**Hand-over note: caged quadcopter for the schools' league**

I visited the organisers of an indoor flying league for schools. They want a small radio-flown quadcopter drone in a cage, to race through gates in sports halls. Pupils crash it often and repair it between heats. They expect 3,000 a year. It sells at a middle price: cost matters, but not ahead of surviving a term.

**Class and size**
- 122 mm between motors, measured across the diagonal
- No more than 205 mm square and 65 mm high, to fit the transport trays
- No more than 160 g, ready to fly

**Spares it must take**
- 1106 brushless motors: four M2 threads on a 9 mm circle, and a shaft that ends 1.6 mm below the base
- 2.5 inch (63 mm) three-blade propellers that fit those motors
- 7.4 V two-cell packs, 45 x 24 x 14 mm, 450 mAh, with an XT30 plug

**Use**
- 1.3 N of thrust from each rotor at full throttle
- 0.07 h of flight, a little over four minutes
- A 10 N press on top of the cage must not reach a blade
- 15 N up or down on one corner of the cage must not bend anything for good
- Hard flat landings must neither bend the craft nor load the pack
- The pack is changed without tools in half a minute
- The motors stop within two seconds of losing the radio signal
- The pilot can tell front from rear across a hall
- There is somewhere at the front and the rear to tie a small numbered tag

**The maker**

We are a small model-aircraft workshop. We don't cut carbon laminate, and our moulds open straight, without slides.

The designer's answer:

## What the crashes and the class ask for

The diagonal puts each motor 61 mm from the centre. Propellers of 63 mm then reach 74.6 mm out to each side, and the cage has to fit between there and 102.5 mm.

Four loads matter:
- **Thrust:** 4 x 1.3 N = 5.2 N.
- **Press on the cage:** 10 N, with the blades turning just below.
- **Corner load:** 15 N at the rim, 109 mm from the centre.
- **Flat landing:** the arms flex while the pack hangs beneath them.

## Where the pack goes and what carries the cage

| Choice | Alternative | Why it loses |
|---|---|---|
| Pack under the frame | Pack above the boards | The boards' parts and leads reach 20 mm above the frame, so the pack would reach at least 34 mm. The cage ends at 28 mm, and the pack would take the first knock upside down |
| Arms run on under the propellers to the rim | Cage carried from the centre only | At 6,000 MPa, four 2.2 x 4 mm nylon ribs, 85 mm long, give about 1.4 N/mm together. A 10 N press on the rim lowers it 7 mm, and the ribs 5 mm over the blade tips, which is the whole gap |
| Each inner arm is two 1.5 mm struts | One 3 mm bar of equal area | Equal up and down, but weak sideways. The struts' roots are about 28 mm apart, so they take a side load mostly as push and pull |
| 7075 aluminium frame | Glass-filled nylon | About a twelfth of the stiffness |
| | Carbon laminate | About 9 g lighter, and it springs back, but we don't cut it |

The feet's length follows from the pack. Below the frame come 1.5 mm of cradle floor, 2 mm of squeezed pad, 14 mm of pack, 4.5 mm of air down to the skids, and 2 mm from skids to floor. That makes 24 mm.

## A frame that bends, but not too far

The frame is 3 mm plate. Each strut has a section modulus of 1.5 x 3² / 6 = 2.25 mm³. The corner load acts about 93 mm from the struts' roots: 15 x 93 / (2 x 2.25) = 310 MPa, against a yield of about 500 MPa. This ignores some twist in the struts, and the help that the cage gives by sharing the load.

On landing, the struts yield when a motor has moved 500 x 41² / (3 x 71,000 x 1.5) = 2.6 mm. The cradle's skids therefore meet the floor after 2 mm. Until then a foot carries up to 2 x 3 x 71,000 x 6.75 / 41³ = 42 N.

## Keeping the cage off the blades

A ring over each rotor and an eight-sided inner frame lie 26 mm above the frame's top face. The rim lies lower, at 17.5 mm, level with the blade tips, so it meets a gate post first. Bowed spokes join the two levels. They pass about 5 mm over the tips.

The rim's lobes have a 47 mm radius, which leaves 14.4 mm beside the tips. The cage's legs stand within that space, 9 mm clear of the tips. A lobe of 55 mm would still fit the tray, but would lengthen the lever on the struts.

The rings, inner frame and rim are mostly 2.2 mm wide and 4 mm deep, and the spokes 2 mm by 3.8 mm. Stiffness goes with the cube of depth, so a 4 mm rib is about six times as stiff as one 2.2 mm deep. I estimate that it takes about 15 N on the inner frame to close the gap to the blades.

## Four direct drives

| | Needed at each rotor | Available |
|---|---|---|
| Hover | About 18,000 rpm; 2 A x 1.6 mN m/A = 3.2 mN m | 8 mN m rated |
| Full throttle | About 35,000 rpm; 6.4 A x 1.6 mN m/A = 10 mN m | 13 mN m peak |
| Current | 8 A peak | 12 A a channel |

The propeller sits on the motor's bell, so there is no gearing. Full throttle exceeds the motor's rating and is for seconds only; the propeller's wash cools the open motor. A clip on the shaft passes the thrust up into the lower of the motor's two ball bearings. On the struts, 1.3 N adds only about 13 MPa.

## Boards, leads and the red dome

Four M2 screws on a 33.5 mm square stand up through the frame as studs. The speed controller sits on their nuts, and 7 mm spacers clamp it. The flight controller hangs in silicone grommets round those spacers, which keep motor vibration from its inertial sensor. The 11 mm capacitor is taller than the 3.9 mm between the boards, so it passes through a hole in the upper one.

Three twisted 26 AWG leads follow the gap between each arm's struts. They are soldered, because no plug for that current fits between the boards. A seven-way harness joins the boards, and a 20 AWG pair runs to the XT30, which is the main switch.

Left to themselves, four motors that spin up at once would draw 4 x 8 = 32 A for a moment, and the XT30's peak rating is 30 A. The firmware therefore ramps the throttle that the four share, so that each draws no more than 7 A as they speed up together. With 0.3 A for the boards, that makes 4 x 7 + 0.3 = 28.3 A. Full throttle takes 6.4 A a motor, so the ramp costs only a slightly slower response. Its rate is set on the bench, by the current that the speed controller measures.

The receiver sits under polycarbonate, which doesn't shield it. A red lamp marks the rear, and a tab on the rim marks the front.

## Pieces and how they are made

At 3,000 a year small moulds pay, while the flat frame needs only a router.

| Piece | Material | Process | What that asks of the shape |
|---|---|---|---|
| Frame | Aluminium 7075-T6 | Routed, anodised | 0.8 mm inside corners |
| Guard | PA6-GF30 | Moulded | Ribs drafted 7° both ways from mid-height |
| Canopy | PC | Moulded | Windows open to the skirt's edge, with sides leaning 3° |
| End pieces (2) | PA6-GF30 | Moulded | Eye open along the pull |
| Feet (4) | PA6 | Moulded | Cored leg, tapered fins |
| Cradle | PA6 | Moulded | Posts drafted 0.6° |
| Battery pads (2) | Foam | Die cut | Flat, rounded corners |
| Two boards | FR4 | Etched and reflowed | 40 mm square; the upper one has a tab for the lamp |

Motors, propellers, receiver, plugs, strap, spacers, grommets and screws are bought. M2 screws have locking patches.

## Building and mending it

1. Stick the pads in the cradle. Add the frame, end pieces, stack screws and nuts.
2. Fix each motor with two screws and its foot with two more. The screws end 2.0 and 1.8 mm into a 2.5 mm base, short of the windings.
3. Fit the speed controller and spacers, and solder the motor leads.
4. Fit the flight controller, harness and canopy.
5. Fit the propellers, then the guard with four screws from below.
6. Thread the strap, lay the pack in, close the strap and plug in.

The strap can be renewed with the boards in place. For a propeller change the guard comes off.

## Verdict on each target

| Target | Verdict |
|---|---|
| 122 mm diagonal | Met: 2 x 61 mm |
| 205 mm square | Met: 183.3 mm over the rim's knots |
| 65 mm high | Met: 58.3 mm |
| 160 g | To be weighed. The pieces add up to about 145 g: frame 21, guard 20, motors 32, battery 28, the rest 44. The boards' chips aren't drawn, and must fit within the last 15 g |
| Schools' spares | Met: motor screws on a 9 mm circle, with 1 mm free below the shaft's end; 63 mm propellers, 9 mm clear of the legs; 0.4 mm free round a 45 x 24 mm pack; XT30 |
| 1.3 N a rotor | To be tested; it would be 3.7 times the weight at 145 g |
| 0.07 h flight | To be tested. Using 80% of the pack allows 0.36 / 0.07 = 5.1 A on average, little above the estimated 4.5 A in hover |
| 10 N on the cage | To be tested; estimated limit 15 N |
| 15 N on a corner | To be tested; the struts reach 310 MPa, but the guard's legs and screws need a trial |
| Flat landings | To be tested; skids touch at 2 mm, yield comes at 2.6 mm, and the pack stays 4.5 mm above the skids |
| Pack change | No tools: met. Half a minute: to be tested |
| Stop on lost signal | To be tested; firmware set to one second |
| Front from rear | To be tested |
| Tag at each end | Met: an eye front and rear. At the front the tie comes out through a 3 mm gap above the cradle's floor |
| Surviving a term | Not shown: a hard tumble bends the frame, as told below |
| Repair between heats | To be timed. A propeller change takes six screws; a motor change also takes soldering under the upper board |
| Middle price | Not costed: parts, moulds and assembly have to be priced before release, and the league asked for its limit |

**Weaknesses still open**
- A hard tumble on a corner will bend the aluminium, where carbon would spring back. Either the struts must be widened until crash trials leave them straight, or the league must agree to keep spare frames.
- The dome stands 3.3 mm above the guard, so it takes the first knock upside down. Drop tests must show that it and the boards survive, or it must be made lower.

**Risk that still needs a change**
- Missed: a guard against flying the pack flat. The pack has no cut-off, and a pupil who flies on past the buzzer's and the transmitter's warnings can run a cell so flat that it catches fire at its next charge. The flight controller must land the craft by itself and keep it down at a pack voltage that trials have yet to set, high enough to spare the weaker of the two cells, though this may shorten the flight. The firmware for that landing has to be worked out too.

The model that follows doesn't have this change, which holds up its release to the schools.

design.py (build123d, millimetres) builds the pieces and their assembly, and ends with product, the parts list, where each made piece names the folder of its shop programs. Its other words: bodies: what moves as one, the first standing still; joins: how the copies of a body hold; joints: a tree, each at 0 in the pose drawn; cables: drawn only; order: each copy with the way it comes from, and how far; show: about six seconds of the product at work; in_place: wound, tied or threaded where it sits; yearly: how many are made in a year; spec: the ratings, loads, sizes and flows of such a product; drives: what moves each axis; balances: it walks, flies, swims or balances. Part 1 of 2:

FILE: design.py
"""Caged competition quadcopter: 122 mm frame, four 1106 outrunners, 2.5 inch propellers, two cells."""
import functools
from math import atan2, cos, degrees, hypot, pi, radians, sin, sqrt, tan

from build123d import *


# ---- Layout. The guard's tab is the front (+y); the floor is z = 0.
DIAGONAL = 122
ARM = DIAGONAL / 2
MOTOR = ARM * cos(radians(45))
ROTORS = {"front right": (45, 1, 15), "front left": (135, -1, 2), "rear left": (225, 1, 23), "rear right": (315, -1, 90)}  # arm, way of turning, first blade
QUARTERS = (0, 90, 180, 270)
DRAFT, ROOT_R = 1, 0.4
M2, M2_PITCH, M2_CLEAR, M2_MOULDED = 2, 0.4, 2.2, 2.4

# ---- Frame
FRAME_Z = 24
FRAME_T = 3
DECK = FRAME_Z + FRAME_T
ARM_W, ARM_END, ARM_END_W = 4, 45.9, 5  # lengths along an arm count from its motor
ARM_NECK_W, ARM_NECK_L, ARM_HOLE, ARM_HOLE_AT = 2.8, 18, 1.5, 32
SEAT_D, SEAT_RELIEF, MOTOR_PCD = 13.6, 4.5, 9  # 11xx motor seat: 4 x M2 on 9 mm
STRUT_W, STRUT_ROOT, STRUT_ANGLE, STRUT_L = 1.5, 20.2, 32, 49
SIDE_BAR_X, SIDE_BAR_W = 28.3, 1.5
SIDE_BAR_L = 2 * (SIDE_BAR_X - STRUT_ROOT) / tan(radians(STRUT_ANGLE))
HUB_W, HUB_RIM, HUB_R, SPINE_W, LUG_D = 42, 3, 4, 4, 7
STRAP_SLOT_W = 2.2  # just inside each side bar
STRAP_SLOT_X = SIDE_BAR_X - SIDE_BAR_W / 2 - STRAP_SLOT_W
SPIGOT_D, SPIGOT_H, SPIGOT_SEAT = 4, 1.2, 4.1  # the end pieces and the cradle enter the lugs from above and below
ROUTER_R = 0.8  # inside corners
STACK = 33.5  # square of the canopy and board screws

# ---- Guard
ROD, SPOKE_W, KNOT_D, KNOT_OUT, JUNCTION_R = 2.2, 2, 2.8, 1.5, 0.6
ROD_H, SPOKE_H, ROD_DRAFT, ROD_R = 4, 3.8, 7, 0.8
RING_R, RING_Z, OPENING = 19, DECK + 26, 42  # centre lines
RIM_Z = DECK + 17.5  # level with the blades' tips
LOBE_R, WAIST, WAIST_R, NUB_D, NUB_OUT = 47, 76.5, 18, 1.6, 0.4
BAR_Y, BAR_W, FRONT_RIB_X = 79.8, 3.2, 14.3
TAB_D, TAB_OUT, PIN_D, PIN_ROOT_D, PIN_X, PIN_L = 6.4, 2.3, 0.9, 2, 5.8, 1.6
PAD_T, PAD_PLAN = 1.7, ((31, 0.8), (35, 2.6), (LOBE_R, 3.2))  # along the arm, half width
LEG_AT, LEG_D, LEG_PILOT, LEG_PILOT_L, LEG_SCREW_CLEAR = 43.3, 4.4, 1.75, 15, 2.4
BLADE_T, BLADE_TOP_W, BLADE_FOOT_W, LEG_WEB, LEG_PLAY = 1.6, 6.2, 4.2, 1.2, 0.3

# ---- Foot
FOOT_FLANGE_T, FOOT_D, FOOT_BORE, FOOT_BORE_L, FIN_T, FIN_TOP_R, FIN_FOOT_R, PILOT_H = 1.2, 4.8, 2.4, FRAME_Z - 2, 1.3, 6.4, 3.5, 0.4
FOOT_NOTCH = 4.1  # round the head of an ISO 4762 M2

# ---- End pieces: each lies under two of the stack's nuts, and ends in a loop outside the canopy
RAIL_BOSS_D, RAIL_BAR_T = 6, 1.4
NUT_AF, NUT_H = 4, 1.6  # ISO 4032 M2
LOOP_W, LOOP_END, LOOP_WALL, LOOP_H = 10.4, 28, 1, 4.5

# ---- Motor 1106, bought whole: nine teeth and twelve poles; heights count from the deck
BELL_D = 13.6
MOTOR_H = 14
BASE_D, BASE_T, STEP_D, TUBE_D, TUBE_H, TUBE_BORE = 13.2, 2.5, 6, 5.17, 10.5, 3.3
VENT_D, BASE_VENT_R, CAP_VENT_R, CAP_VENTS, LEAD_SLOT_W = 2, 4.7, 4.6, 6, 3
BEARING_BORE, BEARING_D, BEARING_W, INNER_RING_D, BALL_D, BALL_PCD, BALLS = 1.5, 4, 2, 2.2, 0.7, 2.7, 7  # 681X ZZ
STATOR_D, STATOR_H, STATOR_Z, STATOR_BORE, YOKE_D, TEETH, TOOTH_W, SHOE_T = 11, 6, 4, 5.2, 6.4, 9, 1.1, 0.45
END_TURN, SLEEVE_W, SLEEVE_END = 1.1, 2.8, 8.5
POLES, AIR_GAP, MAGNET_ARC, BOND = 12, 0.15, 24, 0.02
FLUX_BORE, FLUX_LIP_BORE, FLUX_Z, FLUX_TOP = 12.6, 11.8, 3.5, 12.9
CAP_Z, CAP_BEVEL, COMB_BORE, COMB_H, COMB_PLAY = 11.5, 0.5, 11.5, 1, 0.2  # the play in degrees
SHAFT_PLAY, SHOULDER_D, COLLAR_D, COLLAR_TIGHT, SHAFT_FOOT, SHAFT_TOP = 0.005, 2.6, 2, 0.015, -1.6, 18
SHAFT_D, BEARING_SEAT, COLLAR_TOP = BEARING_BORE - SHAFT_PLAY, BEARING_D + BOND, MOTOR_H - 0.2
SHIM_T, CLIP_T, CLIP_D, GROOVE_D, GROOVE_W = 0.2, 0.3, 3.2, 1.2, 0.4  # DIN 6799 size 1.2
LEAD_IN, FINE_LEAD_IN = 0.3, 0.15

# ---- Propeller 2.5 x 2 inch, T-mount: 1.5 mm shaft, two M2 screws 5 mm apart
PROP_D, PROP_HUB_D, PROP_HUB_H, PROP_BORE, PROP_SCREWS = 63, 8.6, 5, 1.5, 5
BLADE_Z, BLADE_CAMBER, BLADE_EDGE = 2.7, 0.04, 0.15  # camber as a share of the chord; the trailing edge's thickness
BLADE_ROWS = ((3.7, 1.7, 1.7, 2.2, 1.3), (7, 3.1, 2.9, 3.2, 1.05), (11, 4.3, 3.9, 3.6, 0.9), (15, 4.7, 4.3, 3.7, 0.8), (20, 4.4, 4.2, 3.3, 0.7),
              (25, 3.4, 3.5, 2.2, 0.55), (29, 2.4, 2.6, 1.4, 0.45), (PROP_D / 2, 1.6, 1.8, 0.9, 0.35))  # radius, leading edge, trailing edge, fall, thickness

# ---- Boards and what stands on them
BOARD_W, BOARD_R, ESC_T, FC_T = 40, 3, 1.6, 1.2
ESC_Z = DECK + RAIL_BAR_T + NUT_H
ESC_TOP = ESC_Z + ESC_T
SPACER_AF, SPACER_H = 3, 7
GROMMET_D, GROMMET_WAIST, GROMMET_LOW, GROMMET_SQUEEZE = 5.4, 4.2, 3.9, 0.5
FC_Z = ESC_TOP + GROMMET_LOW
FC_TOP = FC_Z + FC_T
FC_WINDOW, FC_CAN_HOLE = (11, 5), 7.5
PHASE_PADS, PHASE_HOLE = [(2.5 + 4 * n, -18.2) for n in range(3)], 1.1  # for one motor's leads, on the rear edge
SH_WAYS, SH_SIZE, SH_MATED, SH_PLUG = 7, (9, 2.9, 4.25), 6.3, (7.4, 1.9)  # JST SH, upright
ESC_SH_AT, FC_SH_AT = (0, 0), (0, 7.5)
POWER_PADS, POWER_HOLE = {"plus": (-6.8, -17.3), "minus": (-11.2, -17.3)}, 1.7
POWER_WAYS, RELIEF_SIZE = {"plus": [-1, -0.7, 0], "minus": [-1, -0.45, 0]}, (8.6, 4.2, 2.8)
POWER_BOWS = {"plus": ([-10, -25.5, DECK + 6], [0.2, -1, -0.1]), "minus": ([-16.5, -27.5, DECK + 6], [0.25, -1, 0.05])}  # place, direction
CAPACITOR_AT, CAPACITOR_D, CAPACITOR_L, CAPACITOR_PITCH = (-8.5, 0), 6.3, 11, 2.5
LEAD_D, LEAD_HOLE, HEADER_PITCH = 0.5, 0.8, 2
RECEIVER_AT, RECEIVER_W, RECEIVER_OFF = (0, -9.5), 10, 2
USB_Y, USB_NOTCH = -7, (11.5, 2.7)

CANOPY_W, CANOPY_R, CANOPY_T, SKIRT_H = 44, 4, 1.2, 5
SHUT_OFF = 3  # lean of the skirt's windows, where the mould's halves shut on each other
DOME_D, DOME_H, DOME_BLEND = 41, 18, 0.5
RECESS_D, RECESS_H, RECESS_BOSS_D = 3.9, 0.5, 6  # for the screws' heads
FLANGE_TOP = ESC_TOP + SPACER_H + CANOPY_T + RECESS_H
LAMP_Y, LAMP_D, LAMP_FLANGE_D, LAMP_H, LAMP_PITCH, LAMP_PLAY = -22.8, 5, 5.8, 8.6, 2.54, 0.4

# ---- Battery, cradle, strap and plugs; the pack lies fore and aft, with its leads at the rear end
PACK, PACK_R, PACK_Y = (24, 45, 14), 2, 2.5
PAD_SIZE, PAD_R, PAD_SQUEEZE, PAD_SPAN = (20, 8, 3), 2, 1, 33
CRADLE_T, CRADLE_R, CRADLE_DRAFT, PACK_PLAY, CRADLE_WINDOW = 1.5, 2.5, 0.6, 0.4, (19, 21)
CRADLE_W, CRADLE_L = (size + 2 * (PACK_PLAY + CRADLE_T) for size in PACK[:2])
SKID_Z, SKID_W, LEAD_GAP, STRAP_GAP = 2, 5, 11, 15  # the skids meet the floor before the arms yield
PAD_Z = FRAME_Z - CRADLE_T - PAD_SIZE[2]
PACK_Z = PAD_Z + PAD_SQUEEZE - PACK[2]
STRAP_W, STRAP_T = 13, 1.5
XT30_W, XT30_T, XT30_MALE, XT30_FEMALE, XT30_NOSE, XT30_PITCH, XT30_PIN, XT30_WALL = 10.2, 5.2, 9.4, 4, 5, 5, 2, 0.6
XT30_PLACE = Location((-7, -33.5, DECK + 1.5)) * Rotation(0, 0, -15) * Rotation(0, 145, 0) * Rotation(0, 0, 90)
XH_SIZE, XH_PITCH, XH_AT = (9.8, 7.5, 4), 2.5, (-17, -10.5, FRAME_Z - 10)  # JST XH balance plug
MOTOR_WIRE, POWER_WIRE, BALANCE_WIRE, HARNESS_T = 1.2, 1.8, 1, 0.7
TWIST_R, TWIST_LAY = 0.75, 15

ON = (Align.CENTER, Align.CENTER, Align.MIN)
UNDER = (Align.CENTER, Align.CENTER, Align.MAX)


def polar(radius, angle):
    return radius * cos(radians(angle)), radius * sin(radians(angle))


def motor_place(angle, z=0):
    """A motor's axis, with +x pointing out along its arm."""
    return Location((*polar(ARM, angle), z), (0, 0, angle))


ARMS = [motor_place(angle) for angle, _, _ in ROTORS.values()]
SEAT_HOLES = [polar(MOTOR_PCD / 2, 45 + turn) for turn in QUARTERS]
MOTOR_SCREWS, FOOT_SCREWS = SEAT_HOLES[0::2], SEAT_HOLES[1::2]
COLUMNS = [(x * STACK / 2, y * STACK / 2) for x, y in ((1, 1), (-1, 1), (-1, -1), (1, -1))]
BASE_VENTS = [polar(BASE_VENT_R, turn) for turn in (0, 90, 270)]
CAP_HOLES = [polar(CAP_VENT_R, 30 + k * 360 / CAP_VENTS) for k in range(CAP_VENTS)]
PROP_HOLES = [(side * PROP_SCREWS / 2, 0) for side in (1, -1)]


def inside_corners(sketch):
    """The corners of a flat outline at which a cutter can't reach in."""
    face, found = sketch.faces()[0], []
    for vertex in face.vertices():
        spot = Vector(vertex)
        ways = [e.tangent_at(0) if (e.position_at(0) - spot).length < 1e-5 else -e.tangent_at(1)
                for e in face.edges() if not e.is_closed and min((e.position_at(end) - spot).length for end in (0, 1)) < 1e-5]
        if len(ways) == 2 and (ways[0] + ways[1]).length > 0.05 and not face.is_inside(spot + (ways[0] + ways[1]).normalized() * 0.05):
            found.append(vertex)
    return found


def turned(points):
    """A half section (radius, height) for a revolve about z."""
    with BuildSketch(Plane.XZ, mode=Mode.PRIVATE) as section:
        with BuildLine():
            Polyline(*points, close=True)
        make_face()
    return section.sketch


# ---------------------------------------------------------------- Frame
@functools.cache
def frame_outline():
    with BuildSketch() as plate:
        RectangleRounded(HUB_W, HUB_W, HUB_R)
        Rectangle(HUB_W - 2 * HUB_RIM, HUB_W - 2 * HUB_RIM, mode=Mode.SUBTRACT)
        Rectangle(HUB_W - HUB_RIM, SPINE_W)
        Rectangle(SPINE_W, HUB_W - HUB_RIM)
        with Locations(*COLUMNS):
            Circle(LUG_D / 2)
        with PolarLocations(STRUT_ROOT, 4):
            for side in (1, -1):
                with Locations(Rotation(0, 0, side * (90 - STRUT_ANGLE))):
                    Rectangle(STRUT_L, STRUT_W, align=(Align.MIN, Align.CENTER))
        with GridLocations(2 * SIDE_BAR_X, 0, 2, 1):
            Rectangle(SIDE_BAR_W, SIDE_BAR_L)
        with PolarLocations(0, 2):  # the web between the struts' roots ends at the strap's slot
            web = (STRAP_SLOT_X - STRUT_ROOT) / tan(radians(STRUT_ANGLE))
            Polygon((STRUT_ROOT, 0), (STRAP_SLOT_X, -web), (STRAP_SLOT_X, web), align=None)
        with Locations(*ARMS):
            Circle(SEAT_D / 2)
            side = [(0, ARM_NECK_W / 2), (SEAT_D / 2 + 2, ARM_NECK_W / 2), (ARM_NECK_L, ARM_W / 2), (LEG_AT - 8, ARM_W / 2), (LEG_AT - 2, ARM_END_W / 2), (ARM_END, ARM_END_W / 2)]
            Polygon(*[(x, -y) for x, y in side], *side[::-1], align=None)
        fillet(inside_corners(plate), ROUTER_R)
    return plate.sketch


def on_arms(*spots):
    return [tuple((arm * Location(spot)).position)[:2] for arm in ARMS for spot in spots]


FRAME_HOLES = {ARM_HOLE: on_arms((ARM_HOLE_AT, 0)), M2_CLEAR: on_arms(*SEAT_HOLES),
               LEG_SCREW_CLEAR: on_arms((LEG_AT, 0)), SPIGOT_SEAT: COLUMNS, SEAT_RELIEF: on_arms((0, 0))}


def make_frame():
    outline = frame_outline()
    with BuildPart() as frame:
        extrude(outline, FRAME_T)
        for d, spots in FRAME_HOLES.items():
            with Locations(*spots):
                Hole(d / 2)
    return frame.part


# ---------------------------------------------------------------- Guard
def bow_radius(start, end):
    """Of a rib that leaves the rings' level flat at start and reaches the rim's at end."""
    return ((end - start) ** 2 + (RING_Z - RIM_Z) ** 2) / (2 * (RING_Z - RIM_Z))


SPOKES = [(arm * Rotation(0, 0, turn), RING_R, LOBE_R) for arm in ARMS for turn in (-45, 0, 45)]  # place, start, end
RIBS = [(Location((x, 0, 0), (0, 0, 90)), OPENING, BAR_Y) for x in (-FRONT_RIB_X, FRONT_RIB_X)] + [(Rotation(0, 0, -90), OPENING, WAIST)]
CHORD = MOTOR - sqrt(RING_R ** 2 - (MOTOR - OPENING) ** 2)
OCTAGON = [tuple(Vector(x, y).rotate(Axis.Z, turn))[:2] for turn in QUARTERS for x, y in ((OPENING, CHORD), (CHORD, OPENING))]


def bowed_rib(start, end):
    radius = bow_radius(start, end)
    with BuildPart(mode=Mode.PRIVATE) as rib:
        with BuildSketch(Plane.YZ.offset(start)) as section:
            with Locations((0, RING_Z)):
                half, crown = SPOKE_W / 2, SPOKE_W / 2 - SPOKE_H / 2 * tan(radians(ROD_DRAFT))
                Polygon((half, 0), (crown, SPOKE_H / 2), (-crown, SPOKE_H / 2), (-half, 0), (-crown, -SPOKE_H / 2), (crown, -SPOKE_H / 2), align=None)
            fillet([v for v in section.vertices() if abs(v.X) < half - 0.01], ROD_R)
        revolve(axis=Axis((start, 0, RING_Z - radius), (0, 1, 0)), revolution_arc=degrees(atan2(end - start, radius - RING_Z + RIM_Z)))
        split(bisect_by=Plane.YZ.offset(end + ROD / 4), keep=Keep.BOTTOM)
    return rib.part


def under_bow(start, end, more=0):
    """All that lies under a bowed rib's centre line, raised by more."""
    radius = bow_radius(start, end)
    return Solid.make_cylinder(radius + more, 40, Plane((start, -20, RING_Z - radius), z_dir=(0, 1, 0)))


def guard_top():
    with BuildSketch(mode=Mode.PRIVATE) as opening:
        Polygon(*OCTAGON, align=None)
    outside, inside = (offset(opening.sketch, way * ROD / 2, kind=Kind.INTERSECTION, mode=Mode.PRIVATE) for way in (1, -1))
    with BuildPart(mode=Mode.PRIVATE) as top:
        with BuildSketch(Plane.XY.offset(RING_Z)) as lattice:
            with Locations(*ARMS):
                Circle(RING_R + ROD / 2)
                Circle(RING_R - ROD / 2, mode=Mode.SUBTRACT)
            add(outside)
            add(inside, mode=Mode.SUBTRACT)
            fillet(inside_corners(lattice), JUNCTION_R)
        extrude(amount=ROD_H / 2, both=True, taper=ROD_DRAFT)
        fillet([e for e in top.edges() if abs(e.center().Z - RING_Z) > 0.4 * ROD_H], ROD_R)
    return top.part


def rim_plan(more):
    """The four lobes, their waists and the front bar, out to the rod's centre line and more."""
    with BuildSketch(mode=Mode.PRIVATE) as plan:
        with Locations(*ARMS):
            Circle(LOBE_R + more)
        Rectangle(2 * (WAIST + more), MOTOR)
        with Locations((0, -WAIST - more)):
            Rectangle(MOTOR, WAIST + BAR_Y + more * (1 + BAR_W / ROD), align=(Align.CENTER, Align.MIN))
        fillet([v for v in inside_corners(plan) if v.Y < MOTOR], WAIST_R - more)
        fillet(inside_corners(plan), 3)
    return plan.sketch


def guard_rim():
    outside, inside = rim_plan(ROD / 2), rim_plan(-ROD / 2)
    with BuildPart(mode=Mode.PRIVATE) as rim:
        with BuildSketch(Plane.XY.offset(RIM_Z)) as band:
            add(outside)
            with Locations((0, BAR_Y + BAR_W / 2 + TAB_OUT - TAB_D / 2)):
                Circle(TAB_D / 2)
            fillet(inside_corners(band), JUNCTION_R)
            add(inside, mode=Mode.SUBTRACT)
        extrude(amount=ROD_H / 2, both=True, taper=ROD_DRAFT)
        fillet([e for e in rim.edges() if abs(e.center().Z - RIM_Z) > 0.4 * ROD_H], ROD_R)
        with Locations(*[(side * (WAIST - ROD / 2 - NUB_OUT + NUB_D / 2), 0, RIM_Z) for side in (1, -1)]):
            Sphere(NUB_D / 2)
        with Locations(Plane((0, BAR_Y, RIM_Z), z_dir=(0, -1, 0), x_dir=(1, 0, 0))):
            with GridLocations(2 * PIN_X, 0, 2, 1):
                Cone(PIN_ROOT_D / 2, PIN_D / 2, BAR_W / 2 + PIN_L, align=ON)
    return rim.part


def guard_corner():
    """The pad on a diagonal spoke and the leg under it: a screw boss, and a blade that locates on the arm's end."""
    blade_x = ARM_END + LEG_PLAY
    with BuildPart(mode=Mode.PRIVATE) as pad:
        with BuildSketch():
            Polygon(*[(x, -y) for x, y in PAD_PLAN], *PAD_PLAN[::-1], align=None)
        extrude(amount=RING_Z + ROD)
        add(under_bow(RING_R, LOBE_R, PAD_T / 2), mode=Mode.INTERSECT)
        add(under_bow(RING_R, LOBE_R, -PAD_T / 2), mode=Mode.SUBTRACT)
    with BuildPart(mode=Mode.PRIVATE) as leg:
        with BuildSketch(Plane.XY.offset(DECK)):
            with Locations((LEG_AT, 0)):
                Circle(LEG_D / 2)
        extrude(amount=RING_Z - DECK, taper=-0.6)
        with BuildSketch(Plane.XY.offset(DECK)):
            with Locations((LEG_AT, 0)):
                Rectangle(blade_x - LEG_AT + 0.4, LEG_WEB, align=(Align.MIN, Align.CENTER))
        extrude(amount=RING_Z - DECK, taper=-0.6)
        lean = (RIM_Z - FRAME_Z) * tan(radians(0.6))
        for z, x, t, w in ((FRAME_Z, blade_x + 0.05, BLADE_T - 2 * lean, BLADE_FOOT_W), (RIM_Z, blade_x + 0.05 - lean, BLADE_T, BLADE_TOP_W)):
            with BuildSketch(Plane.XY.offset(z)):
                with Locations((x + t / 2, 0)):
                    RectangleRounded(t, w, 0.4)
        loft()
        add(under_bow(RING_R, LOBE_R, 0.5), mode=Mode.INTERSECT)
        with Locations((LEG_AT, 0, DECK)):
            Cone(LEG_PILOT / 2 + 0.05, LEG_PILOT / 2 - 0.1, LEG_PILOT_L, align=ON, mode=Mode.SUBTRACT)
            Cone(LEG_PILOT / 2 + LEAD_IN, LEG_PILOT / 2 - LEAD_IN, 2 * LEAD_IN, align=ON, mode=Mode.SUBTRACT)
        add(pad.part)
    return leg.part


@functools.cache
def make_guard():
    top, rim, corner = guard_top(), guard_rim(), guard_corner()
    ribs = [place * bowed_rib(start, end) for place, start, end in SPOKES + RIBS]
    with BuildPart(mode=Mode.PRIVATE) as knot:  # its outer flat takes a gate
        with Locations((KNOT_OUT + 0.3 - KNOT_D / 2, 0, 0)):
            Sphere(KNOT_D / 2, rotation=(0, 90, 0))
        split(bisect_by=Plane.YZ.offset(KNOT_OUT), keep=Keep.BOTTOM)
    with BuildPart() as guard:
        add([top, rim])
        add(ribs)
        with Locations(*ARMS):
            add(corner)
        with Locations(*[arm * Rotation(0, 0, turn) * Location((LOBE_R, 0, RIM_Z)) for arm in ARMS for turn in (-45, 45)]):
            add(knot.part)
    return guard.part


# ---------------------------------------------------------------- Canopy, end pieces, feet
DOME_R = (DOME_D ** 2 / 4 + DOME_H ** 2) / (2 * DOME_H)


def canopy_skin():
    """z = 0 is the top of the flange."""
    with BuildPart(mode=Mode.PRIVATE) as skin:
        with Locations((0, 0, DOME_H - DOME_R)):
            Sphere(DOME_R)
        split(bisect_by=Plane.XY)
        with BuildSketch(Plane.XY.offset(-SKIRT_H)):
            RectangleRounded(CANOPY_W, CANOPY_W, CANOPY_R)
        extrude(amount=SKIRT_H, taper=DRAFT)
        flange = skin.faces().filter_by(Plane.XY).sort_by(Axis.Z)[-1]
        fillet(flange.edges(), DOME_BLEND)
        with Locations(*COLUMNS):
            Cone(RECESS_D / 2 - 0.05, RECESS_D / 2, RECESS_H, align=UNDER, mode=Mode.SUBTRACT)
    return skin.part


def skirt_windows():
    """What the skirt leaves open, for the board's tab under the lamp and for a USB plug."""
    with BuildPart(mode=Mode.PRIVATE) as windows:
        with BuildSketch(Plane.XY.offset(-SKIRT_H)):
            with Locations((0, -CANOPY_W / 2)):
                Rectangle(LAMP_FLANGE_D + 1.6, 3 * CANOPY_T)
        extrude(amount=SKIRT_H - CANOPY_T, taper=SHUT_OFF)
        with BuildSketch(Plane.XY.offset(-SKIRT_H)):  # room for a USB plug
            with Locations((CANOPY_W / 2, USB_Y)):
                Rectangle(3 * CANOPY_T, USB_NOTCH[0])
        extrude(amount=USB_NOTCH[1], taper=SHUT_OFF)
    return windows.solids()


def make_canopy():
    skin, windows = canopy_skin(), skirt_windows()
    with BuildPart(mode=Mode.PRIVATE) as room:
        with Locations((0, 0, DOME_H - DOME_R)):
            Sphere(DOME_R - CANOPY_T)
        split(bisect_by=Plane.XY.offset(-CANOPY_T))
        with BuildSketch(Plane.XY.offset(-SKIRT_H)):
            RectangleRounded(CANOPY_W - 2 * CANOPY_T, CANOPY_W - 2 * CANOPY_T, CANOPY_R - CANOPY_T)
        extrude(amount=SKIRT_H - CANOPY_T, taper=DRAFT)
        fillet(room.faces().filter_by(Plane.XY).sort_by(Axis.Z)[-1].edges(), ROOT_R)
        with Locations(*[(*spot, -CANOPY_T) for spot in COLUMNS]):
            Cone(RECESS_BOSS_D / 2 - 0.2, RECESS_BOSS_D / 2, RECESS_H, align=UNDER, mode=Mode.SUBTRACT)
    with BuildPart() as canopy:
        add(skin)
        add(room.part, mode=Mode.SUBTRACT)
        with Locations(*COLUMNS):
            Hole(M2_MOULDED / 2)
        with Locations((0, LAMP_Y, -SKIRT_H)):  # notch for the tail lamp
            Cylinder(LAMP_D / 2 + LAMP_PLAY, SKIRT_H + DOME_H, align=ON, mode=Mode.SUBTRACT)
        add(windows, mode=Mode.SUBTRACT)
    return canopy.part


def make_end_piece():
    """The front one; z = 0 is the deck."""
    bar_y = (HUB_W - HUB_RIM) / 2
    with BuildPart() as rail:
        with BuildSketch():
            with Locations((0, bar_y)):
                Rectangle(STACK - 3, HUB_RIM)
            with Locations(*COLUMNS[:2]):
                Circle(RAIL_BOSS_D / 2)
        extrude(amount=RAIL_BAR_T, taper=DRAFT)
        with Locations(*COLUMNS[:2]):
            Cone(SPIGOT_D / 2 - 0.1, SPIGOT_D / 2, SPIGOT_H, align=UNDER)
            Hole(M2_CLEAR / 2)
        root = BOARD_W / 2 + 0.6
        with BuildSketch():
            with Locations((0, root)):
                Rectangle(LOOP_W, LOOP_END - root, align=(Align.CENTER, Align.MIN))
        extrude(amount=LOOP_H, taper=0.6)
        with BuildSketch(Plane.XY.offset(RAIL_BAR_T)):
            with Locations((0, root - 0.2)):
                Rectangle(LOOP_W - 2 * LOOP_WALL, 2, align=(Align.CENTER, Align.MIN))
        extrude(amount=LOOP_H, taper=-0.6, mode=Mode.SUBTRACT)
        with BuildSketch():
            with Locations((0, HUB_W / 2 + 0.3)):
                RectangleRounded(LOOP_W - 2 * LOOP_WALL - 0.1, LOOP_END - LOOP_WALL - HUB_W / 2 - 0.3, 0.3, align=(Align.CENTER, Align.MIN))
        extrude(amount=LOOP_H, taper=-0.6, mode=Mode.SUBTRACT)
    return rail.part


def make_foot():
    """z = 0 is the frame's underside; the pilot enters the motor seat's relief, clear of the shaft's end, and the heads of the motor's own two screws clock it."""
    with BuildPart() as foot:
        Cone(SEAT_D / 2 - 0.05, SEAT_D / 2, FOOT_FLANGE_T, align=UNDER)
        Cone(SEAT_RELIEF / 2 - 0.15, SEAT_RELIEF / 2 - 0.25, PILOT_H, align=ON)
        Cone(FOOT_D / 2 - 0.2, FOOT_D / 2, FRAME_Z, align=UNDER)
        for turn in (0, 90):
            for z, r, t in ((-FOOT_FLANGE_T, FIN_TOP_R, FIN_T), (-FRAME_Z, FIN_FOOT_R, FIN_T - 0.4)):
                with BuildSketch(Plane.XY.offset(z)):
                    SlotOverall(2 * r, t, rotation=turn)
            loft()
        fillet([e for e in foot.edges() if hypot(e.center().X, e.center().Y) < FOOT_D / 2 + 0.1 and e.bounding_box().size.Z > FRAME_Z / 2], ROOT_R)
        with Locations(*FOOT_SCREWS):
            Hole(M2_MOULDED / 2)
        with BuildSketch():
            for x, y in MOTOR_SCREWS:
                SlotCenterPoint((2 * x, 2 * y), (x, y), FOOT_NOTCH)
        extrude(amount=-FOOT_FLANGE_T, mode=Mode.SUBTRACT)
        with Locations((0, 0, -FRAME_Z)):
            Cone(FOOT_BORE / 2 + 0.2, FOOT_BORE / 2, FOOT_BORE_L, align=ON, mode=Mode.SUBTRACT)
    return foot.part


def make_cradle():
    """z = 0 is the frame's underside. Four corner posts box the pack in, and run on past it as skids; the strap leaves by the sides and the leads by the rear."""
    sole, front, rear = SKID_Z - FRAME_Z, PACK_Y + CRADLE_L / 2, PACK_Y - CRADLE_L / 2
    with BuildPart() as cradle:
        with BuildSketch(Plane.XY.offset(-CRADLE_T)):
            with Locations((0, PACK_Y)):
                RectangleRounded(CRADLE_W, CRADLE_L, CRADLE_R)
        extrude(amount=sole + CRADLE_T, taper=CRADLE_DRAFT)
        with BuildSketch(Plane.XY.offset(-CRADLE_T)):
            with Locations((0, PACK_Y)):
                RectangleRounded(CRADLE_W - 2 * CRADLE_T, CRADLE_L - 2 * CRADLE_T, CRADLE_R - CRADLE_T)
        extrude(amount=sole, taper=-CRADLE_DRAFT, mode=Mode.SUBTRACT)
        with BuildSketch(Plane.YZ):
            Polygon((rear + SKID_W, sole), (front - SKID_W, sole), (STRAP_GAP / 2, -CRADLE_T), (-STRAP_GAP / 2, -CRADLE_T), align=None)
        with BuildSketch(Plane.XZ):
            Polygon((SKID_W - CRADLE_W / 2, sole), (CRADLE_W / 2 - SKID_W, sole), (LEAD_GAP / 2, -CRADLE_T), (-LEAD_GAP / 2, -CRADLE_T), align=None)
        extrude(amount=CRADLE_L, both=True, mode=Mode.SUBTRACT)
        with BuildSketch() as floor:
            with Locations((0, PACK_Y)):
                RectangleRounded(CRADLE_W, CRADLE_L, CRADLE_R)
                RectangleRounded(*CRADLE_WINDOW, CRADLE_R, mode=Mode.SUBTRACT)
            with GridLocations(0, STACK, 1, 2):
                SlotCenterToCenter(STACK, RAIL_BOSS_D)
            fillet(inside_corners(floor), 1)
        extrude(amount=-CRADLE_T)
        with Locations(*COLUMNS):
            Cone(SPIGOT_D / 2, SPIGOT_D / 2 - 0.1, SPIGOT_H, align=ON)
            Hole(M2_CLEAR / 2)
    return cradle.part


def make_battery_pad():
    with BuildPart() as pad:
        with BuildSketch():
            RectangleRounded(*PAD_SIZE[:2], PAD_R)
        extrude(amount=PAD_SIZE[2])
    return pad.part


# ---------------------------------------------------------------- Motor; z = 0 is the deck, and the leads leave toward -x
def make_motor_base():
    seat, bore, tube, c = BEARING_SEAT / 2, TUBE_BORE / 2, TUBE_D / 2, FINE_LEAD_IN
    section = turned([(seat + c, 0), (BASE_D / 2, 0), (BASE_D / 2, BASE_T - LEAD_IN), (BASE_D / 2 - LEAD_IN, BASE_T), (STEP_D / 2, BASE_T),
                      (STEP_D / 2, STATOR_Z), (tube, STATOR_Z), (tube, TUBE_H - LEAD_IN), (tube - c, TUBE_H), (seat + c, TUBE_H), (seat, TUBE_H - c),
                      (seat, TUBE_H - BEARING_W), (bore, TUBE_H - BEARING_W), (bore, BEARING_W), (seat, BEARING_W), (seat, c)])
    with BuildPart() as base:
        revolve(section, Axis.Z)
        with Locations(*SEAT_HOLES):
            Hole(M2 / 2)
        with Locations(*BASE_VENTS):
            Hole(VENT_D / 2)
        with BuildSketch():
            SlotCenterPoint((-BASE_D / 2, 0), (-BASE_VENT_R, 0), LEAD_SLOT_W)
        extrude(amount=BASE_T, mode=Mode.SUBTRACT)
    return base.part


def make_bell_cap():
    """Its skirt ends in a comb, whose teeth keep the magnets on pitch."""
    spigot, bore, c, skirt = FLUX_BORE / 2 - BOND, COLLAR_D / 2, FINE_LEAD_IN, STATOR_Z + STATOR_H
    section = turned([(bore + c, CAP_Z), (COMB_BORE / 2, CAP_Z), (COMB_BORE / 2, skirt), (spigot, skirt), (spigot, FLUX_TOP), (BELL_D / 2, FLUX_TOP),
                      (BELL_D / 2, MOTOR_H - CAP_BEVEL), (BELL_D / 2 - CAP_BEVEL, MOTOR_H), (bore, MOTOR_H), (bore, CAP_Z + c)])
    with BuildPart(mode=Mode.PRIVATE) as tooth:
        revolve(turned([(COMB_BORE / 2, skirt - COMB_H), (spigot, skirt - COMB_H), (spigot, skirt), (COMB_BORE / 2, skirt)]), Axis.Z, 360 / POLES - MAGNET_ARC - 2 * COMB_PLAY)
    with BuildPart() as cap:
        revolve(section, Axis.Z)
        with PolarLocations(0, POLES, start_angle=MAGNET_ARC + COMB_PLAY):
            add(tooth.part)
        with Locations(*PROP_HOLES):
            Hole(M2 / 2)
        with Locations(*CAP_HOLES):
            Hole(VENT_D / 2)
    return cap.part


def make_flux_ring():
    """The magnets stand on its lip."""
    bore, lip, c = FLUX_BORE / 2, FLUX_LIP_BORE / 2, FINE_LEAD_IN
    section = turned([(lip, FLUX_Z), (BELL_D / 2, FLUX_Z), (BELL_D / 2, FLUX_TOP), (bore + c, FLUX_TOP), (bore, FLUX_TOP - c), (bore, STATOR_Z), (lip, STATOR_Z)])
    with BuildPart() as ring:
        revolve(section, Axis.Z)
    return ring.part


def make_shaft():
    """The collar is pressed into the cap up to the shoulder, which stands on the upper bearing's inner ring."""
    r, collar, c, groove = SHAFT_D / 2, (COLLAR_D + COLLAR_TIGHT) / 2, FINE_LEAD_IN, -SHIM_T - GROOVE_W
    section = turned([(0, SHAFT_FOOT), (r - c, SHAFT_FOOT), (r, SHAFT_FOOT + LEAD_IN), (r, groove), (GROOVE_D / 2, groove), (GROOVE_D / 2, -SHIM_T), (r, -SHIM_T),
                      (r, TUBE_H), (SHOULDER_D / 2, TUBE_H), (SHOULDER_D / 2, CAP_Z), (collar, CAP_Z), (collar, COLLAR_TOP - LEAD_IN), (collar - c, COLLAR_TOP), (r, COLLAR_TOP),
                      (r, SHAFT_TOP - LEAD_IN), (r - c, SHAFT_TOP), (0, SHAFT_TOP)])
    with BuildPart() as shaft:
        revolve(section, Axis.Z)
    return shaft.part


def make_stator_core():
    with BuildPart() as core:
        with BuildSketch(Plane.XY.offset(STATOR_Z)):
            Circle(STATOR_D / 2)
            Circle(STATOR_D / 2 - SHOE_T, mode=Mode.SUBTRACT)
            with PolarLocations(STATOR_D / 2, TEETH, start_angle=180 / TEETH):
                Rectangle(2, 0.8, mode=Mode.SUBTRACT)
            with PolarLocations(0, TEETH):
                Rectangle(STATOR_D / 2 - SHOE_T / 2, TOOTH_W, align=(Align.MIN, Align.CENTER))
            Circle(YOKE_D / 2)
            Circle(STATOR_BORE / 2, mode=Mode.SUBTRACT)
        extrude(amount=STATOR_H)
    return core.part


def make_winding():
    """Nine coils and the ring of crossovers under them."""
    with BuildPart(mode=Mode.PRIVATE) as coil:
        for x, w in ((YOKE_D / 2 + 0.02, 2.1), (4.75, 3.1)):
            with BuildSketch(Plane.YZ.offset(x)):
                with Locations((0, STATOR_Z + STATOR_H / 2)):
                    RectangleRounded(w, STATOR_H + 2 * END_TURN, 0.9)
        loft()
        with Locations((0, 0, STATOR_Z)):
            Box(STATOR_D, TOOTH_W, STATOR_H, align=ON, mode=Mode.SUBTRACT)
    with BuildPart() as winding:
        with PolarLocations(0, TEETH):
            add(coil.part)
        with BuildSketch(Plane.XY.offset(STATOR_Z - END_TURN + 0.3)):
            Circle(4.2)
            Circle(3.5, mode=Mode.SUBTRACT)
        extrude(amount=0.6)
    return winding.part


def make_lead_sleeve():
    with BuildPart() as sleeve:
        with BuildSketch(Plane.YZ.offset(-SLEEVE_END)):
            with Locations((0, 0.1)):
                RectangleRounded(SLEEVE_W, STATOR_Z - END_TURN - 0.1, 0.9, align=(Align.CENTER, Align.MIN))
        extrude(amount=SLEEVE_END - BASE_VENT_R + 0.3)
    return sleeve.part


def make_magnet():
    with BuildPart() as magnet:
        with BuildSketch(Plane.XZ):
            with Locations((STATOR_D / 2 + AIR_GAP, STATOR_Z)):
                Rectangle((FLUX_BORE - STATOR_D) / 2 - AIR_GAP - BOND, STATOR_H, align=(Align.MIN, Align.MIN))
        revolve(axis=Axis.Z, revolution_arc=MAGNET_ARC)
    return magnet.part


def ring(outside, bore, height):
    with BuildPart() as plain:
        Cylinder(outside / 2, height, align=ON)
        Hole(bore / 2)
    return plain.part


def make_bearing_outer():
    """With its balls and its two shields."""
    gap, land, low, shield = INNER_RING_D / 2 + 0.05, TUBE_BORE / 2, 0.15, 0.15
    section = turned([(gap, low), (land, low), (land, 0), (BEARING_D / 2, 0), (BEARING_D / 2, BEARING_W), (land, BEARING_W), (land, BEARING_W - low), (gap, BEARING_W - low)])
    hollow = ring(2 * land - 0.1, BEARING_BORE, BEARING_W - 2 * (low + shield))
    with BuildPart() as outer:
        revolve(section, Axis.Z)
        with Locations((0, 0, low + shield)):
            add(hollow, mode=Mode.SUBTRACT)
        with Locations((0, 0, BEARING_W / 2)), PolarLocations(BALL_PCD / 2, BALLS):
            Sphere(BALL_D / 2, rotation=(0, 0, 90))
    return outer.part


def make_bearing_inner():
    plain = ring(INNER_RING_D, BEARING_BORE, BEARING_W)
    with BuildPart() as inner:
        add(plain)
        with Locations((0, 0, BEARING_W / 2)):
            Torus(BALL_PCD / 2, BALL_D / 2 + 0.005, mode=Mode.SUBTRACT)
    return inner.part


def make_shim():
    return ring(INNER_RING_D + 0.3, BEARING_BORE + 0.05, SHIM_T)


def make_clip():
    with BuildPart() as clip:
        with BuildSketch():
            Circle(CLIP_D / 2)
            Circle(GROOVE_D / 2, mode=Mode.SUBTRACT)
            Polygon((0, -0.5), (0.6, -0.5), (CLIP_D / 2, -0.9), (CLIP_D / 2, 0.9), (0.6, 0.5), (0, 0.5), align=None, mode=Mode.SUBTRACT)
        extrude(amount=CLIP_T)
    return clip.part


# ---------------------------------------------------------------- Propellers; z = 0 is the bell's top
def blade_section(radius, lead, trail, fall, thick, way):
    """A cambered NACA four-digit aerofoil. Its round leading edge is the high one, and lies toward +y if it turns anticlockwise."""
    nose, chord = Vector(lead, BLADE_Z + fall / 2), Vector(-lead - trail, -fall)
    up = Vector(chord.Y, -chord.X).normalized()

    def skin(s, side):
        half = 5 * thick * (0.2969 * sqrt(s) - 0.126 * s - 0.3516 * s ** 2 + 0.2843 * s ** 3 - 0.1036 * s ** 4) + s * BLADE_EDGE / 2
        spot = nose + chord * s + up * (4 * BLADE_CAMBER * chord.length * s * (1 - s) + side * half)
        return way * spot.X, spot.Y

    shares = [(1 - cos(pi * k / 8)) / 2 for k in range(9)]
    points = [skin(s, 1) for s in shares[::-1]] + [skin(s, -1) for s in shares[1:]]
    with BuildSketch(Plane.YZ.offset(radius), mode=Mode.PRIVATE) as section:
        with BuildLine():
            Spline(points)
            Line(points[-1], points[0])
        make_face()
    return section.sketch


@functools.cache
def propeller(way):
    sections = [blade_section(*row, way) for row in BLADE_ROWS]
    with BuildPart(mode=Mode.PRIVATE) as blade:
        loft(sections)
    with BuildPart() as prop:
        Cone(PROP_HUB_D / 2 + 0.05, PROP_HUB_D / 2, PROP_HUB_H, align=ON)
        with PolarLocations(0, 3):
            add(blade.part)
        Hole(PROP_BORE / 2)
        Cone(PROP_BORE / 2 + LEAD_IN, PROP_BORE / 2 - LEAD_IN, 2 * LEAD_IN, align=ON, mode=Mode.SUBTRACT)
        with Locations(*PROP_HOLES):
            Hole(M2_CLEAR / 2)
    return prop.part


def make_propeller_ccw():
    return propeller(1)


def make_propeller_cw():
    return propeller(-1)


# ---------------------------------------------------------------- Boards and their fittings
EDGES = [Rotation(0, 0, angle + 45) for angle, _, _ in ROTORS.values()]  # each turns the rear edge's pads to that motor's
PHASE_LEADS = [tuple((edge * Location(spot)).position)[:2] for edge in EDGES for spot in PHASE_PADS]
CAPACITOR_LEADS = [(CAPACITOR_AT[0], CAPACITOR_AT[1] + side * CAPACITOR_PITCH / 2) for side in (-1, 1)]
LAMP_LEADS = [(side * LAMP_PITCH / 2, LAMP_Y) for side in (-1, 1)]
RECEIVER_PINS = [((k - 1.5) * HEADER_PITCH, 1.2 - RECEIVER_W / 2) for k in range(4)]
RECEIVER_LEADS = [(RECEIVER_AT[0] + x, RECEIVER_AT[1] + y) for x, y in RECEIVER_PINS]


def board_outline():
    with BuildSketch(mode=Mode.PRIVATE) as outline:
        RectangleRounded(BOARD_W, BOARD_W, BOARD_R)
    return outline.sketch


def make_speed_controller():
    outline = board_outline()
    with BuildPart() as board:
        extrude(outline, ESC_T)
        for d, spots in ((M2_CLEAR, COLUMNS), (POWER_HOLE, POWER_PADS.values()), (PHASE_HOLE, PHASE_LEADS), (LEAD_HOLE, CAPACITOR_LEADS)):
            with Locations(*spots):
                Hole(d / 2)
    return board.part


def flight_controller_outline():
    with BuildSketch(mode=Mode.PRIVATE) as outline:
        RectangleRounded(BOARD_W, BOARD_W, BOARD_R)
        SlotCenterPoint((0, -BOARD_W / 2), (0, LAMP_Y), LAMP_FLANGE_D)
        fillet(inside_corners(outline), 0.5)
        with Locations(ESC_SH_AT):
            RectangleRounded(*FC_WINDOW, 1, mode=Mode.SUBTRACT)
        with Locations(CAPACITOR_AT):
            Circle(FC_CAN_HOLE / 2, mode=Mode.SUBTRACT)
    return outline.sketch


def make_flight_controller():
    outline = flight_controller_outline()
    with BuildPart() as board:
        extrude(outline, FC_T)
        for d, spots in ((GROMMET_WAIST, COLUMNS), (LEAD_HOLE, LAMP_LEADS + RECEIVER_LEADS)):
            with Locations(*spots):
                Hole(d / 2)
    return board.part


def hexagon(across, height):
    """Tapped M2 through: a nut or a standoff."""
    with BuildPart() as tapped:
        with BuildSketch():
            RegularPolygon(across / 2, 6, major_radius=False)
        extrude(amount=height)
        Hole(M2 / 2)
    return tapped.part


def make_spacer():
    return hexagon(SPACER_AF, SPACER_H)


def make_stack_nut():
    return hexagon(NUT_AF, NUT_H)


def make_grommet():
    with BuildPart() as grommet:
        Cylinder(GROMMET_D / 2, SPACER_H + GROMMET_SQUEEZE, align=ON)
        chamfer(grommet.edges().filter_by(GeomType.CIRCLE), LEAD_IN)
        with BuildSketch(Plane.XY.offset(GROMMET_LOW)):
            Circle(GROMMET_D)
            Circle(GROMMET_WAIST / 2, mode=Mode.SUBTRACT)
        extrude(amount=FC_T, mode=Mode.SUBTRACT)
        with BuildSketch():  # the bore, as stretched over the spacer
            RegularPolygon(SPACER_AF / 2, 6, major_radius=False)
        extrude(amount=SPACER_H + GROMMET_SQUEEZE, mode=Mode.SUBTRACT)
    return grommet.part


def make_harness_socket():
    with BuildPart() as socket:
        Box(*SH_SIZE, align=ON)
        with Locations((0, 0.1, 1.3)):
            Box(*SH_PLUG, SH_SIZE[2], align=ON, mode=Mode.SUBTRACT)
    return socket.part


def make_harness_plug():
    with BuildPart() as plug:
        with Locations((0, 0.1, 1.3)):
            Box(*SH_PLUG, SH_SIZE[2], align=ON)
        with Locations((0, 0, SH_SIZE[2])):
            Box(*SH_SIZE[:2], SH_MATED - SH_SIZE[2], align=ON)
    return plug.part


def make_capacitor():
    """It stands on the speed controller and reaches through the flight controller into the dome; z = 0 is the board's top."""
    with BuildPart() as capacitor:
        Cylinder(CAPACITOR_D / 2, CAPACITOR_L, align=ON)
        fillet(capacitor.edges().filter_by(GeomType.CIRCLE), 0.5)
        with GridLocations(0, CAPACITOR_PITCH, 1, 2):
            Cylinder(LEAD_D / 2, ESC_T + 0.5, align=UNDER)
    return capacitor.part


def make_lead_bead():
    """Silicone over the supply leads' joints, which takes their pull and bending; z = 0 is the board's top."""
    with BuildPart() as bead:
        with Locations(sum(map(Vector, POWER_PADS.values()), Vector()) / 2):
            Box(*RELIEF_SIZE, align=ON)
        fillet([e for e in bead.edges() if e.center().Z > 0.1], 1)
        for pole, (bow, way) in POWER_BOWS.items():
            start = Vector(*POWER_PADS[pole], POWER_WIRE / 2)
            with BuildLine(mode=Mode.PRIVATE) as lead:
                Spline(start, Vector(bow) - (0, 0, ESC_TOP), tangents=[Vector(POWER_WAYS[pole]).normalized(), Vector(way).normalized()])
            with BuildSketch(Plane(start, z_dir=POWER_WAYS[pole])):
                Circle(POWER_WIRE / 2 + 0.05)
            sweep(path=lead.line, mode=Mode.SUBTRACT)
    return bead.part


def make_receiver():
    """On a four-pin header, with its radio chip and its upright ceramic antenna."""
    with BuildPart() as receiver:
        with Locations((0, RECEIVER_PINS[0][1], 0)):
            Box(4 * HEADER_PITCH, HEADER_PITCH, RECEIVER_OFF, align=ON)
        with Locations(*RECEIVER_PINS):
            Cylinder(LEAD_D / 2, FC_T + 0.6, align=UNDER)
        with Locations((0, 0, RECEIVER_OFF)):
            Box(RECEIVER_W, RECEIVER_W, 0.8, align=ON)
            with Locations((-2.2, 1.5)):
                Box(4, 4, 1.7, align=ON)
            with Locations((2.8, 2.5)):
                Box(3, 3, 5, align=ON)
    return receiver.part


def make_tail_lamp():
    with BuildPart() as lamp:
        Cylinder(LAMP_D / 2, LAMP_H - LAMP_D / 2, align=ON)
        with Locations((0, 0, LAMP_H - LAMP_D / 2)):
            Sphere(LAMP_D / 2)
        Cylinder(LAMP_FLANGE_D / 2, 1, align=ON)
        with GridLocations(LAMP_PITCH, 0, 2, 1):
            Cylinder(LEAD_D / 2, FC_T + 0.6, align=UNDER)
    return lamp.part


# ---------------------------------------------------------------- Battery and its fittings
def make_battery():
    with BuildPart() as pack:
        Box(*PACK, align=ON)
        fillet(pack.edges(), PACK_R)
    return pack.part


def make_strap():
    """One loop, drawn taut: across under the cradle's floor, up through the slots, over the side bars, and slanting down round the pack. Its ends lap on the left."""
    bar, side, floor = SIDE_BAR_X + SIDE_BAR_W / 2, PACK[0] / 2 - PACK_R, FRAME_Z - CRADLE_T
    heel = side + PACK_R * tan(atan2(FRAME_Z - PACK_Z, bar - side) / 2)
    both_sides = lambda spots: [*spots, *[(-x, z) for x, z in spots[::-1]]]
    with BuildSketch(mode=Mode.PRIVATE) as held:
        Polygon(*both_sides([(heel, PACK_Z), (bar, FRAME_Z), (bar, DECK)]), align=None)
        fillet(held.vertices().group_by(Axis.Y)[0], PACK_R)
    with BuildSketch(mode=Mode.PRIVATE) as hub:
        Polygon(*both_sides([(CRADLE_W / 2, floor), (STRAP_SLOT_X, FRAME_Z), (bar - SIDE_BAR_W - STRAP_T, DECK), (bar - SIDE_BAR_W - STRAP_T, DECK + 3 * STRAP_T)]), align=None)
    layer = lambda sketch, count: offset(sketch, count * STRAP_T, mode=Mode.PRIVATE)
    with BuildSketch(mode=Mode.PRIVATE) as lap:
        add(layer(held.sketch, 2))
        with Locations((-PACK[0] / 2 - 2, DECK - STRAP_T)):
            Rectangle(bar, DECK, align=(Align.MAX, Align.MAX), mode=Mode.INTERSECT)
    with BuildPart() as strap:
        with BuildSketch(Plane.XZ) as band:
            add([layer(held.sketch, 1), lap.sketch])
            add([held.sketch - layer(hub.sketch, 1), hub.sketch], mode=Mode.SUBTRACT)
            fillet([v for v in band.vertices().group_by(Axis.Y)[-1] if abs(v.X) < SIDE_BAR_X], 0.8 * STRAP_T)
        extrude(amount=STRAP_W / 2, both=True)
    return strap.part


def xt30_section(less):
    """XT30: round on the minus side, square on the plus side."""
    with BuildSketch(mode=Mode.PRIVATE) as section:
        Rectangle(XT30_W - 2 * less, XT30_T - 2 * less)
        fillet(section.vertices().group_by(Axis.X)[0], 1.9 - less)
    return section.sketch


def make_power_plug():
    outside, inside = xt30_section(0), xt30_section(XT30_WALL)
    with BuildPart() as plug:
        extrude(outside, XT30_MALE)
        extrude(inside.moved(Location((0, 0, XT30_MALE - XT30_NOSE))), XT30_NOSE, mode=Mode.SUBTRACT)
        with GridLocations(XT30_PITCH, 0, 2, 1):
            Cylinder(XT30_PIN / 2, XT30_MALE - 1, align=ON)
    return plug.part


def make_battery_plug():
    outside, inside = xt30_section(0), xt30_section(XT30_WALL)
    with BuildPart() as plug:
        extrude(inside.moved(Location((0, 0, XT30_MALE - XT30_NOSE))), XT30_NOSE)
        extrude(outside.moved(Location((0, 0, XT30_MALE))), XT30_FEMALE)
        with GridLocations(XT30_PITCH, 0, 2, 1):
            Cylinder(XT30_PIN / 2, XT30_MALE, align=ON, mode=Mode.SUBTRACT)
    return plug.part


def make_balance_plug():
    with BuildPart() as plug:
        Box(XH_SIZE[1], XH_SIZE[2], XH_SIZE[0])
        with Locations(*[(0.5, -XH_SIZE[2] / 2, side * XH_PITCH) for side in (1, -1)]):
            Box(XH_SIZE[1] - 1, 1.2, 0.8)
    return plug.part


# ---------------------------------------------------------------- Screws; the origin is under the head
def make_cap_screw(length):
    """ISO 4762 M2."""
    with BuildPart() as screw:
        Cylinder(1.9, 2, align=ON)
        Cylinder(M2 / 2, length, align=UNDER)
        chamfer(screw.edges().sort_by(Axis.Z)[0], 0.24)
        chamfer(screw.edges().sort_by(Axis.Z)[-1], 0.15)
        with BuildSketch(Plane.XY.offset(0.9)):
            RegularPolygon(0.75, 6, major_radius=False)
        extrude(amount=2, mode=Mode.SUBTRACT)
    return screw.part


def make_pan_screw(length, d=M2, head=3.5, high=1.4, point=0.24):
    """Cross-recessed; as given, GB/T 823 M2."""
    with BuildPart() as screw:
        Cylinder(head / 2, high, align=ON)
        fillet(screw.edges().sort_by(Axis.Z)[-1], high / 2)
        Cylinder(d / 2, length - point, align=UNDER)
        with Locations((0, 0, -length)):
            Cone(max(d / 2 - point, 0.2), d / 2, point, align=ON)
        with BuildSketch(Plane.XY.offset(high - 0.9)):
            Rectangle(2, 0.5)
            Rectangle(0.5, 2)
        extrude(amount=1, mode=Mode.SUBTRACT)
    return screw.part


MOTOR_SCREW_L, FOOT_SCREW_L, STACK_SCREW_L, CANOPY_SCREW_L, PROP_SCREW_L, GUARD_SCREW_L = 5, 6, 12, 4, 7, 9.5

# ---------------------------------------------------------------- Places
STATORS = [motor_place(angle, DECK) for angle, _, _ in ROTORS.values()]
BELLS = [Location((*polar(ARM, angle), DECK), (0, 0, blade)) for angle, _, blade in ROTORS.values()]
HARNESS_ENDS = [Location((*ESC_SH_AT, ESC_TOP)), Location((*FC_SH_AT, FC_TOP))]
BEARING_ZS = (0, TUBE_H - BEARING_W)
FLIP = Rotation(180, 0, 0)
UP, DOWN = [0, 0, 1], [0, 0, -1]


def at(place, *spot):
    return [round(v, 2) for v in (place * Location(spot)).position]


def toward(place, *way):
    return [round(v, 3) for v in ((place * Location(way)).position - place.position).normalized()]

def motor_lead(k, phase):
    """From its plated hole along the board's edge, round the corner column, then twisted between the struts to the motor."""
    edge, arm = EDGES[k], Rotation(0, 0, list(ROTORS.values())[k][0])
    x, y = PHASE_PADS[2 - phase]
    out, up = ((20.4, 0.8), (20.8, 2), (21.7, 0.9))[phase]
    through = [["frame", at(edge, x, y, ESC_TOP + MOTOR_WIRE / 2), toward(edge, 1, -0.8, 0)],
               ["frame", at(edge, STACK / 2, -out, ESC_TOP + up), toward(edge, 1, 0, 0)]]
    start, end = 34, ARM - SLEEVE_END
    high, low = ESC_TOP + 0.6, DECK + 1.5

    def spot(r):
        s = (r - start) / (end - start)
        across, over = polar(TWIST_R, (330, 90, 210)[phase] + 360 * (r - start) / TWIST_LAY)
        return Vector(r, across, high + (low - high) * s * s * (3 - 2 * s) + over)

    for step in range(8):
        r = start + (end - start) * step / 7
        through.append(["frame", at(arm, *spot(r)), toward(arm, *(spot(r + 0.01) - spot(r - 0.01)))])
    return {"d": MOTOR_WIRE, "finish": "black rubber", "through": through}


def power_leads(pole, finish):
    """From the speed controller to the plug, and from the battery's plug round to the pack's rear end."""
    side, bow = {"plus": (1, ([3.5, -28, PACK_Z + 3], [0, 0.9, -0.3])), "minus": (-1, ([2, -32.5, PACK_Z + 2], [0, 0.9, -0.3]))}[pole]
    pin, along = side * XT30_PITCH / 2, toward(XT30_PLACE, 0, 0, 1)
    upper = [([*POWER_PADS[pole], ESC_TOP + POWER_WIRE / 2], POWER_WAYS[pole]), POWER_BOWS[pole], (at(XT30_PLACE, pin, 0, 0), along)]
    lower = [(at(XT30_PLACE, pin, 0, XT30_MALE + XT30_FEMALE), along), bow, ([2 + 1.2 * side, PACK_Y - PACK[1] / 2, PACK_Z + 3], [0, 1, 0.1])]
    return [{"d": POWER_WIRE, "finish": finish, "through": [["frame", *point] for point in way]} for way in (upper, lower)]


def balance_lead(k, finish):
    """From the pack's rear end, round the cradle's post, to the plug beside the pack."""
    z, rear = XH_AT[2] + (k - 1) * XH_PITCH, PACK_Y - PACK[1] / 2
    return {"d": BALANCE_WIRE, "finish": finish, "through": [
        ["frame", [-3.5, rear, XH_AT[2] + 1.2 * (k - 1)], [-0.2, -1, 0]], ["frame", [-10.5, rear - 5.5, XH_AT[2] + 1.5 * (k - 1)], [-1, 0, 0]],
        ["frame", [XH_AT[0], XH_AT[1] - XH_SIZE[1] / 2, z], [0, 1, 0]]]}


def harness_lead(k, finish):
    x = k - (SH_WAYS - 1) / 2
    return {"d": HARNESS_T, "finish": finish, "through": [
        ["frame", at(HARNESS_ENDS[0], x, 0, SH_MATED), UP], ["frame", [x, FC_SH_AT[1] / 2, FC_TOP + SH_MATED + FC_SH_AT[1] / 2], [0, 1, 0]],
        ["frame", at(HARNESS_ENDS[1], x, 0, SH_MATED), DOWN]]}


if __name__ == "__main__":
    base, cap, flux, shaft, core, winding, sleeve = (make_motor_base(), make_bell_cap(), make_flux_ring(), make_shaft(),
                                                     make_stator_core(), make_winding(), make_lead_sleeve())
    magnet, outer, inner, shim, clip, foot = make_magnet(), make_bearing_outer(), make_bearing_inner(), make_shim(), make_clip(), make_foot()
    end_piece, spacer, grommet, nut, pad = make_end_piece(), make_spacer(), make_grommet(), make_stack_nut(), make_battery_pad()
    harness_socket, harness_plug = make_harness_socket(), make_harness_plug()
    motor_screw, foot_screw, stack_screw = (make_cap_screw(length) for length in (MOTOR_SCREW_L, FOOT_SCREW_L, STACK_SCREW_L))
    canopy_screw, prop_screw = make_pan_screw(CANOPY_SCREW_L), make_pan_screw(PROP_SCREW_L)
    guard_screw = make_pan_screw(GUARD_SCREW_L, d=2.2, head=4.2, high=1.8, point=1.8)
    assembly = Compound(children=[
        Location((0, 0, FRAME_Z)) * make_frame(),  # Frame-1
        Location((0, 0, 0)) * make_guard(),  # Guard-1
        Location((0, 0, FLANGE_TOP)) * make_canopy(),  # Canopy-1
        *[Location((0, 0, DECK), (0, 0, turn)) * end_piece for turn in (0, 180)],  # End piece
        *[arm * Location((0, 0, FRAME_Z)) * foot for arm in ARMS],  # Foot
        *[place * base for place in STATORS],  # Motor base
        *[place * core for place in STATORS],  # Stator core
        *[place * winding for place in STATORS],  # Stator winding
        *[place * sleeve for place in STATORS],  # Lead sleeve
        *[place * Location((0, 0, z)) * outer for place in STATORS for z in BEARING_ZS],  # Bearing outer ring
        *[place * Location((0, 0, z)) * inner for place in BELLS for z in BEARING_ZS],  # Bearing inner ring
        *[place * shaft for place in BELLS],  # Shaft
        *[place * cap for place in BELLS],  # Bell cap
        *[place * flux for place in BELLS],  # Flux ring
        *[place * Rotation(0, 0, k * 360 / POLES) * magnet for place in BELLS for k in range(POLES)],  # Magnet
        *[place * Location((0, 0, -SHIM_T)) * shim for place in BELLS],  # Shim
        *[place * Location((0, 0, -SHIM_T - CLIP_T)) * clip for place in BELLS],  # Shaft clip
        *[place * Location((0, 0, MOTOR_H)) * make_propeller_ccw() for place in BELLS[0::2]],  # Propeller CCW
        *[place * Location((0, 0, MOTOR_H)) * make_propeller_cw() for place in BELLS[1::2]],  # Propeller CW
        *[place * Location((*spot, MOTOR_H + PROP_HUB_H)) * prop_screw for place in BELLS for spot in PROP_HOLES],  # Propeller screw
        *[arm * Location((*spot, FRAME_Z)) * FLIP * motor_screw for arm in ARMS for spot in MOTOR_SCREWS],  # Motor screw
        *[arm * Location((*spot, FRAME_Z - FOOT_FLANGE_T)) * FLIP * foot_screw for arm in ARMS for spot in FOOT_SCREWS],  # Foot screw
        *[arm * Location((LEG_AT, 0, FRAME_Z)) * FLIP * guard_screw for arm in ARMS],  # Guard screw
        Location((0, 0, ESC_Z)) * make_speed_controller(),  # Speed controller-1
        Location((*CAPACITOR_AT, ESC_TOP)) * make_capacitor(),  # Capacitor-1
        Location((0, 0, ESC_TOP)) * make_lead_bead(),  # Lead bead-1
        Location((0, 0, FC_Z)) * make_flight_controller(),  # Flight controller-1
        Location((*RECEIVER_AT, FC_TOP)) * make_receiver(),  # Receiver-1
        Location((0, LAMP_Y, FC_TOP)) * make_tail_lamp(),  # Tail lamp-1
        *[place * harness_socket for place in HARNESS_ENDS],  # Harness socket
        *[place * harness_plug for place in HARNESS_ENDS],  # Harness plug
        *[Location((*spot, ESC_TOP)) * spacer for spot in COLUMNS],  # Spacer
        *[Location((*spot, ESC_TOP)) * grommet for spot in COLUMNS],  # Grommet
